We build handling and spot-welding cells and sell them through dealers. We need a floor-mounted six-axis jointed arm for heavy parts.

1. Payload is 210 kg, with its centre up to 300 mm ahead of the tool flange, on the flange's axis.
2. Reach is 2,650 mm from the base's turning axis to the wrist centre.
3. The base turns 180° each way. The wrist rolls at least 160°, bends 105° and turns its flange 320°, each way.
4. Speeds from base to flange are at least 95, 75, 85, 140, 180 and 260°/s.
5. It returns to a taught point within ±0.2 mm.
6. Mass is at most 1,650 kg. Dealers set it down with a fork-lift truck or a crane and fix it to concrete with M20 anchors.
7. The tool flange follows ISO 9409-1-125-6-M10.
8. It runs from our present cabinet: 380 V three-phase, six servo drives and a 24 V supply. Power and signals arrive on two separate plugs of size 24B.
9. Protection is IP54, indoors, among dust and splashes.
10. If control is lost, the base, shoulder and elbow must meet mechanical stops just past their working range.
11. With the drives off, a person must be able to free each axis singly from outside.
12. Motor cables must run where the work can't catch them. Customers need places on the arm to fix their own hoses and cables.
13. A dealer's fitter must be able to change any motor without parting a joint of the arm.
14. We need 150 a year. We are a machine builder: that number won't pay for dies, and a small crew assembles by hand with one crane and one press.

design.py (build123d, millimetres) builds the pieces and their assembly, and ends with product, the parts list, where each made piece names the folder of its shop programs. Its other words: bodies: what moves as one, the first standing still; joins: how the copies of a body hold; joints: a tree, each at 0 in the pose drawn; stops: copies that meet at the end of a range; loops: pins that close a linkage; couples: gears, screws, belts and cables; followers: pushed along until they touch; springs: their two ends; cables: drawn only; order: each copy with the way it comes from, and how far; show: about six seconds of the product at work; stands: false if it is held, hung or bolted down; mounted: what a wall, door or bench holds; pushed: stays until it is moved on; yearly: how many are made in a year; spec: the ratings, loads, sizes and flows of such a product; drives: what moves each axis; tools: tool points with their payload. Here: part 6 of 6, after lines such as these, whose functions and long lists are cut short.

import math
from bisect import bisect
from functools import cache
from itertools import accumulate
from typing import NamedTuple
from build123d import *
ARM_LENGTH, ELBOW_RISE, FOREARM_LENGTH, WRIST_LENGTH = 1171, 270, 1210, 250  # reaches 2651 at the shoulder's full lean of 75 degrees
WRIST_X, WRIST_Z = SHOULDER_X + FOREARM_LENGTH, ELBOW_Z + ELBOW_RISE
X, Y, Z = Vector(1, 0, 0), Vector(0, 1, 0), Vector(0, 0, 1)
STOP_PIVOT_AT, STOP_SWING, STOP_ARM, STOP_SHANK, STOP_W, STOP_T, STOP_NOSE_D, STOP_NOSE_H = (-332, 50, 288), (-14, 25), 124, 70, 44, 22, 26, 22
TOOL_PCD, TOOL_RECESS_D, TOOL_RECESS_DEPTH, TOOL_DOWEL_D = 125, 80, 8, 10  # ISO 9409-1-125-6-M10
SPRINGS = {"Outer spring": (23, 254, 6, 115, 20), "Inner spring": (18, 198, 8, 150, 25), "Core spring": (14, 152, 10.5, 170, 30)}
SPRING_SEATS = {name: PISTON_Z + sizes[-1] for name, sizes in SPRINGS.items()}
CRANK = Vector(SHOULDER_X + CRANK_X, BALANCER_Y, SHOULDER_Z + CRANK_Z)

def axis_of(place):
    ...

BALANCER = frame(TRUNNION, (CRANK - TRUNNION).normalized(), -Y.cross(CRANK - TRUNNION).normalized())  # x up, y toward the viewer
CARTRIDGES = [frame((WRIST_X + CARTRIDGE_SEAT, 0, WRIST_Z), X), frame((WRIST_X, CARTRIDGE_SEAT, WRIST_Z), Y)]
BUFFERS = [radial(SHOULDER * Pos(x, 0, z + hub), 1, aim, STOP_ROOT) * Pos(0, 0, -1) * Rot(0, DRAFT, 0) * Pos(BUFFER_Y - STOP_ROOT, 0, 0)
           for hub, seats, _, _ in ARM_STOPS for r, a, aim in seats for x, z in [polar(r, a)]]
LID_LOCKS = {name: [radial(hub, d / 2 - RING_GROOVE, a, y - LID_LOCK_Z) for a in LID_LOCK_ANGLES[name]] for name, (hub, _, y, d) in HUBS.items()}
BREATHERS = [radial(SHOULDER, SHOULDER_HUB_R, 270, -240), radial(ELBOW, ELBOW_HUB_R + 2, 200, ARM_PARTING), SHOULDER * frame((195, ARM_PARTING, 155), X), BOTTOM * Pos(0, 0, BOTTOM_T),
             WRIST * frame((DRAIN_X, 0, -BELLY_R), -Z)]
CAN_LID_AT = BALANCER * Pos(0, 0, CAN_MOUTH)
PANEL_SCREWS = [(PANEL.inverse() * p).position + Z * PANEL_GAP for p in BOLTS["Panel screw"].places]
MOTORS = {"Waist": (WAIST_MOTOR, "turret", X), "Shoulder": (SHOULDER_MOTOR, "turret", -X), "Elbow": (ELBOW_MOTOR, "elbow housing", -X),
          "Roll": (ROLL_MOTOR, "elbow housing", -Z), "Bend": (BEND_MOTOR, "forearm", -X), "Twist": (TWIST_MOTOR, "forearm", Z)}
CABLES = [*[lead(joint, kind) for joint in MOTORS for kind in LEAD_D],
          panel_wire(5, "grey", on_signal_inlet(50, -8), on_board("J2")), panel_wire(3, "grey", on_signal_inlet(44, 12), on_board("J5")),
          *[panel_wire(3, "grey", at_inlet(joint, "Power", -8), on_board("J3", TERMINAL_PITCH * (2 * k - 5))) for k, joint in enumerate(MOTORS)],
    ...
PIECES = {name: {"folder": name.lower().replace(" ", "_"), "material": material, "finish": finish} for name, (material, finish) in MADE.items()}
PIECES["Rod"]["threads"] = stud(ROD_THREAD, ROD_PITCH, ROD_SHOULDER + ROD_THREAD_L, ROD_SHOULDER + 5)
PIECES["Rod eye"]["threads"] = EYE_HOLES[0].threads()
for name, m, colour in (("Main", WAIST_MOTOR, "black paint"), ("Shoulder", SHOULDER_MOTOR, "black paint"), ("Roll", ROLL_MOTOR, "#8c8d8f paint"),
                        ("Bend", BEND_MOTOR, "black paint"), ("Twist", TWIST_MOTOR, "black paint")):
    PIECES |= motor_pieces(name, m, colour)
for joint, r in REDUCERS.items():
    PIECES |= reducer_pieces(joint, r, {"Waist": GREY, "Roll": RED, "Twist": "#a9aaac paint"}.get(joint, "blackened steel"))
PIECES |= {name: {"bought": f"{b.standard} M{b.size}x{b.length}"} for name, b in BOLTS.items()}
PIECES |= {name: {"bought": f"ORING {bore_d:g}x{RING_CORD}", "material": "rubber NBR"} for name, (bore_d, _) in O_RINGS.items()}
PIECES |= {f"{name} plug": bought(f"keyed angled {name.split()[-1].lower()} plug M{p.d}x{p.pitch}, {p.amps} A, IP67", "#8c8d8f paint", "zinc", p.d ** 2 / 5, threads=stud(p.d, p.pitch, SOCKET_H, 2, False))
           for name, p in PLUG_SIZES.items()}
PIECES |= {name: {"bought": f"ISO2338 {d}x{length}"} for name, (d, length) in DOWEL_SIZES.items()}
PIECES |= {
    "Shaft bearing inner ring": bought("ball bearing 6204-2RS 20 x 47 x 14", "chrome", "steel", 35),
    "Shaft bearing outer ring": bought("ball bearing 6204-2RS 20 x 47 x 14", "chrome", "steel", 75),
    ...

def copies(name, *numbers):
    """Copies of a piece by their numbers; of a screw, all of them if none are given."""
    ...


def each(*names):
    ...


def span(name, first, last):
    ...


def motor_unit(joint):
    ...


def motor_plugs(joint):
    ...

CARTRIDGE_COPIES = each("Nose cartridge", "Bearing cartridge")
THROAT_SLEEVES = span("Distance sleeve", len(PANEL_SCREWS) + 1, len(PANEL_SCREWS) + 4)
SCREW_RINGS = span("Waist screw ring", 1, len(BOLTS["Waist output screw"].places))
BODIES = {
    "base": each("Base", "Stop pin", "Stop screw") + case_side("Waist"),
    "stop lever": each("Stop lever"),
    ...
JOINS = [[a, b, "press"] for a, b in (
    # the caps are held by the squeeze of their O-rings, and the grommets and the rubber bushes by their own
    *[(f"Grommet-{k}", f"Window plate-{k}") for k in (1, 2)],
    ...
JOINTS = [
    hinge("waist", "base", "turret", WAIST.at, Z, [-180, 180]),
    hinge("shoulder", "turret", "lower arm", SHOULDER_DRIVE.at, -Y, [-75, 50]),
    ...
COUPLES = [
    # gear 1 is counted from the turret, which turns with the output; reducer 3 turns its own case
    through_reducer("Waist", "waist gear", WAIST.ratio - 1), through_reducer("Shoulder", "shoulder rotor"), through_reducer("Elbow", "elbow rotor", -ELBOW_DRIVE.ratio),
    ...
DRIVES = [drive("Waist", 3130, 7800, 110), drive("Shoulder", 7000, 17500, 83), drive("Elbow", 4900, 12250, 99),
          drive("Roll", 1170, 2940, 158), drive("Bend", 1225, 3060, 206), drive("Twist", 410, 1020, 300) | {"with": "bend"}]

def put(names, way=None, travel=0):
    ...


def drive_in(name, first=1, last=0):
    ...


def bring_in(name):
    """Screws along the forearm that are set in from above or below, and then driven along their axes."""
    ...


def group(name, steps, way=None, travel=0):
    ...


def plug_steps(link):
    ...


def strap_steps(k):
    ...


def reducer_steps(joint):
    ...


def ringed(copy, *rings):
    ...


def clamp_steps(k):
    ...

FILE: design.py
def motor_steps(joint, *ring):
    m = MOTORS[joint][0]
    return [put(motor_unit(joint)), *[put([plug], Plane(m.at).x_dir, 12) for plug in motor_plugs(joint)], *[put([r], -axis_of(m.at), m.shaft_l + 5) for r in ring]]


def cartridge_steps(k):
    way, up = axis_of(CARTRIDGES[k - 1]), Plane(CARTRIDGES[k - 1]).x_dir
    bearing = lambda n: each(("Shaft bearing inner ring", n), ("Shaft bearing outer ring", n))
    return [*ringed(CARTRIDGE_COPIES[k - 1], f"Cartridge ring-{k}"), put(each(("Shaft seal", k)), -way, 30), put(bearing(2 * k - 1), -way, 20), put(each(("Bevel shaft", k)), way, 110),
            put(each(("Disc spring", k)), way, 70), put(bearing(2 * k), way, 70), put(each(("Gear shim", k)), -way, 40), put(each(("Shaft key", 2 * k - 1, 2 * k)), up, 60),
            put(each(("Mitre gear", k)), -way, 40), put(each(("End washer", 3 + k)), -way, 15), drive_in("Bevel screw", k, k)]


def wrist_motor_steps(joint, k):
    way = -axis_of(MOTORS[joint][0].at)
    return [*motor_steps(joint), put(each(f"{joint} motor plate"), way, 60), drive_in(f"{joint} motor screw"), put(each(f"{joint} motor pulley"), way, 55)]


PANEL_STEPS = [put(each("Connector plate")), put(each("Power inlet", "Signal inlet"), -X, 30), drive_in("Inlet screw"), put(each(span("Brake button", 1, 6)), -X, 25),
               put(each(span("Button nut", 1, 6)), X, 20), put(each("Key switch"), -X, 35), put(each("Key switch nut"), X, 30),
               put(each("Earth screw"), -X, 20), put(each("Earth washer"), X, 20), put(each(("Earth nut", 1)), X, 20),
               put(each("Earth lug"), X, 20), put(each(("Earth nut", 2)), X, 20), put(each(span("Spacer", 1, 4)), X, 10), put(each("Brake board"), X, 20), drive_in("Board screw")]
ROD_WAY = axis_of(BALANCER)
BALANCER_STEPS = [  # closed in a press, which holds the springs down until the lid is screwed on
    put(each("Balancer can")), put(each(("Pivot bush", 1)), -Y, 25), put(each(("Pivot bush", 2)), Y, 25), put(each("Guide tube"), ROD_WAY, 500),
    *group("rod", [put(each("Rod")), put(each("Guide bush"), -ROD_WAY, 45), put(each("Piston"), ROD_WAY, 520)], ROD_WAY, 470),
    *[put(each(name), ROD_WAY, 500) for name in reversed(SPRINGS)],
    *group("can lid", [put(each("Can lid")), put(each("Guide ring"), -ROD_WAY, 40), put(each("Rod wiper"), ROD_WAY, 10)], ROD_WAY, 90), drive_in("Can screw"),
    *group("eye", [put(each("Rod eye")), *group("eye bearing", [put(each("Eye bearing inner ring", "Eye bearing outer ring")), put(each("Eye sleeve"), -Y, 35)], Y, 55),
                   put(each("Eye circlip"), Y, 15)], ROD_WAY, 40),
    put(each("Rod set screw"), Plane(BALANCER).x_dir, 20), *plug_steps("eye")]
ARM_STEPS = [
    put(each("Lower arm")), *[put(each(("Buffer", k + 1)), axis_of(p), 15) for k, p in enumerate(BUFFERS)], put(each(("Window plate", 1, 2)), Y, 20), drive_in("Window screw"), put(each(("Grommet", 1, 2)), Y, 20),
    put(each(span("Pad set screw", 1, 4)), -Y, 25), *[put(each(("Breather", k + 1)), axis_of(p), 12) for k, p in enumerate(BREATHERS[:3])]]
WRIST_STEPS = [
    put(each("Wrist body")), *plug_steps("wrist"), *group("nose cartridge", cartridge_steps(1), X, 180), drive_in("Cartridge screw", 1, 6),
    *group("twist reducer", reducer_steps("Twist"), X, 80), drive_in("Twist case screw"), drive_in("Twist input screw"), put(each("Tool flange"), X, 20), drive_in("Flange screw")]
FOREARM_STEPS = [
    put(each("Forearm")), put(each(("Breather", 5)), -Z, 12), put(each("Throat gasket"), X, 300), put(each(THROAT_SLEEVES), X, 300), put(each("Throat plate"), X, 300), drive_in("Throat screw"), *group("wrist", WRIST_STEPS, X, 260),
    *group("bend reducer", reducer_steps("Bend"), -Y, 80), drive_in("Bend case screw"), drive_in("Bend output screw"),
    *group("cross cartridge", [*cartridge_steps(2), put(each("Support bearing inner ring", "Support bearing outer ring"), Y, 85), put(each("Circlip"), Y, 65)], Y, 135),
    drive_in("Cartridge screw", 7, 12),
    *group("support ring", [put(each("Support ring")), put(each("Support face ring"), -Y, 35)], Y, 90), drive_in("Support screw"),  # tightened once axis 5 has been swung to and fro
    *group("roll reducer", [*reducer_steps("Roll"), *group("roll sleeve", ringed("Roll sleeve-1", "Roll sleeve ring-1"), X, 175), drive_in("Roll sleeve screw"),
                            put(each("Sleeve liner"), X, 165)], -X, 65), drive_in("Roll output screw"),
    put(each("Roll gear"), -X, 65), drive_in("Roll gear screw")]
WRIST_DRIVE_STEPS = [  # on the robot, once the four leads are drawn through the sleeve one by one, plugs first
    put(each("Sleeve bush"), -X, 15),
    *[{"put": names, "path": [Y * 32, X * 185, Y * 180]} for names in (each("Wrist clamp liner"), copies("Harness clamp", 3), copies("Clamp screw", 5, 6))],  # through the window of motor 6
    {"group": "twist motor", "steps": wrist_motor_steps("Twist", 2)}, {"put": ["@twist motor"], "path": [[20, 0, 0], [0, 230, 0]]}, drive_in("Twist plate screw"),
    *group("bend motor", wrist_motor_steps("Bend", 1), -Y, 250), drive_in("Bend plate screw"),
    put(each(("Access plug", 1, 2)), Y, 12),  # once the leads' slack is drawn back and their clamp is tight
    put(each("Bend pulley"), -Y, 35), put(each("Cross pulley"), Y, 60), put(each("Bend belt"), -Y, 30), put(each("Twist belt"), Y, 30),
    put(each(("Pulley cap", 1), ("End washer", 2)), -Y, 10), put(each(("Pulley cap", 2), ("End washer", 3)), Y, 10),
    drive_in("Bend pulley screw"), drive_in("Bend input screw"), drive_in("Twist pulley screw"), drive_in("Cross pulley screw"),
    put(each(("Cover gasket", 1)), -Y, 50), put(each("Side cover"), -Y, 50), drive_in("Cover front screw"), *bring_in("Cover rear screw"),
    put(each(("Cover gasket", 2)), Y, 50), put(each("Far cover"), Y, 50), drive_in("Far cover screw")]
ELBOW_STEPS = [
    put(each("Elbow housing")), put(each("Sleeve seal"), -X, 25), *plug_steps("elbow"),
    *group("elbow reducer", reducer_steps("Elbow"), -Y, 200), drive_in("Elbow case screw"),
    *group("elbow motor", motor_steps("Elbow", "Main motor ring-3"), Y, 90), drive_in("Elbow motor screw"), drive_in("Elbow input screw")]
ORDER = [
    put(each("Base")),
    *group("waist reducer", [*reducer_steps("Waist"), *group("waist sleeve", ringed("Waist sleeve-1", "Waist sleeve ring-1"), -Z, 180), drive_in("Waist sleeve screw"),
                             put(each("Waist gear"), Z, 60), drive_in("Waist gear screw"), put(each(("Waist sleeve ring", 2))) | {"in_place": "opened"}], Z, 60), drive_in("Waist case screw"),
    put(each("Stop lever"), Z, 30), put(each("Stop pin"), Z, 60), drive_in("Stop screw"),
    put(each(SCREW_RINGS), Z, 10), put(each("Turret"), Z, 80), drive_in("Waist output screw"), *plug_steps("turret"),
    put(each("Column bush"), Z, 30), put(each(("Gland plate", 1, 2)), Z, 20), drive_in("Gland screw"),
    *group("waist motor", [*motor_steps("Waist", "Main motor ring-1"), put(each("Waist pinion"), -Z, 80), drive_in("Waist pinion screw"),
                           put(each("Pinion bearing inner ring", "Pinion bearing outer ring"), -Z, 85), put(each("Pinion circlip"), -Z, 65)], Z, 200), drive_in("Waist motor screw"),
    *group("shoulder reducer", reducer_steps("Shoulder"), -Y, 230), drive_in("Shoulder case screw"),
    *group("shoulder motor", motor_steps("Shoulder", "Main motor ring-2"), Y, 90), drive_in("Shoulder motor screw"), drive_in("Shoulder input screw"),
    {"group": "lower arm", "steps": ARM_STEPS}, {"put": ["@lower arm"], "path": [-Y * 40, Z * 500]}, drive_in("Shoulder output screw"),
    *group("elbow housing", ELBOW_STEPS, Y, 70), drive_in("Elbow output screw"),
    *group("forearm", FOREARM_STEPS, X, 110), *bring_in("Roll case screw"), *WRIST_DRIVE_STEPS,
    *group("roll motor", [*motor_steps("Roll", "Roll motor ring-1"), put(each("Roll pinion"), X, 55), put(each(("End washer", 1)), X, 10), drive_in("Roll pinion screw")], -X, 80), drive_in("Roll motor screw"),
    *group("balancer", BALANCER_STEPS, -ROD_WAY, 480),
    put(each(("Trunnion pin", 1)), -Y, 95), drive_in("Trunnion screw", 1, 4), put(each(("Trunnion pin", 2)), Y, 95), drive_in("Trunnion screw", 5, 8),
    {"put": each("Crank pin"), "path": [Y * 76, -X * 42, Z * 300]},
    *[{"put": each(("Crank screw", k)), "path": [Y * 92, -X * 52, Z * 300]} for k in (1, 2, 3)],
    put(each("Can breather"), -ROD_WAY, 15), put(each(("Grease nipple", 1)), -Y, 15), put(each(("Grease nipple", 2)), Y, 15),
    *group("near cap", ringed("Trunnion cap-1", "Cap ring-1"), -Y, 15), *group("far cap", ringed("Trunnion cap-2", "Cap ring-2"), Y, 15),
    *clamp_steps(1), *clamp_steps(2), *strap_steps(1), *strap_steps(2),
    *[{"put": names, "path": [Z * 42, -X * 260]} for names in (each("Base clamp liner"), each("Base clamp"), copies("Clamp screw", 7, 8))],  # through the opening of the connector plate
    put(each("Panel gasket"), -X, 60), put(each(span("Distance sleeve", 1, len(PANEL_SCREWS))), -X, 60), *group("panel", PANEL_STEPS, -X, 80), drive_in("Panel screw"), put(each("Bottom plate"), -Z, 20), drive_in("Bottom screw"),
    put(each(("Breather", 4)), -Z, 12),
    *group("shoulder lid", ringed("Shoulder lid-1", "Shoulder lid ring-1"), -Y, 110), *group("elbow lid", ringed("Elbow lid-1", "Elbow lid ring-1"), -Y, 50),
    *[put(each(("Lid set screw", k + 1)), axis_of(p), 60) for k, p in enumerate(LID_LOCKS["Shoulder"] + LID_LOCKS["Elbow"])]]

product = {
    "name": "Six-axis industrial arm, 210 kg, 2650 mm",
    "yearly": 150,
    "pieces": PIECES, "bodies": BODIES, "joins": JOINS, "joints": JOINTS, "couples": COUPLES, "drives": DRIVES, "cables": CABLES, "order": ORDER,
    "loops": [{"between": ["balancer rod", "lower arm"], "type": "ball", "at": CRANK, "axis": Y}],
    "stops": [{"joint": "stop lever", "at": end, "between": each("Stop lever", "Base")} for end in STOP_SWING],
    "followers": [{"joint": "stop lever", "between": each("Stop lever", "Turret"), "pushed": True}],
    "springs": [{"copy": f"{name}-1", "from": ["balancer rod", (BALANCER * Pos(0, 0, seat)).position], "to": ["balancer can", CAN_LID_AT.position]} for name, seat in SPRING_SEATS.items()],
    "tools": [{"on": "Tool flange-1", "at": [WRIST_X + WRIST_LENGTH, 0, WRIST_Z], "payload_kg": 210}],
    "stands": False, "mounted": ["Base-1"],
    "show": [{"move": {"waist": -50, "shoulder": -45, "elbow": -10, "bend": -35}, "seconds": 1.4},
             {"move": {"waist": -20, "shoulder": 10, "elbow": 20, "roll": 90, "bend": 50, "twist": 180}, "seconds": 1.4},
             {"move": {"waist": 70, "shoulder": -35, "elbow": -20, "roll": 0, "bend": -35, "twist": -180}, "seconds": 1.8},
             {"move": {"waist": 0, "shoulder": 0, "elbow": 0, "roll": 0, "bend": 0, "twist": 0}, "seconds": 1.4}],
    "spec": {"grams": 1460000, "volts": 380, "ip": 54, "mates": [["Tool flange-1", f"PCD {TOOL_PCD}"]]},
}
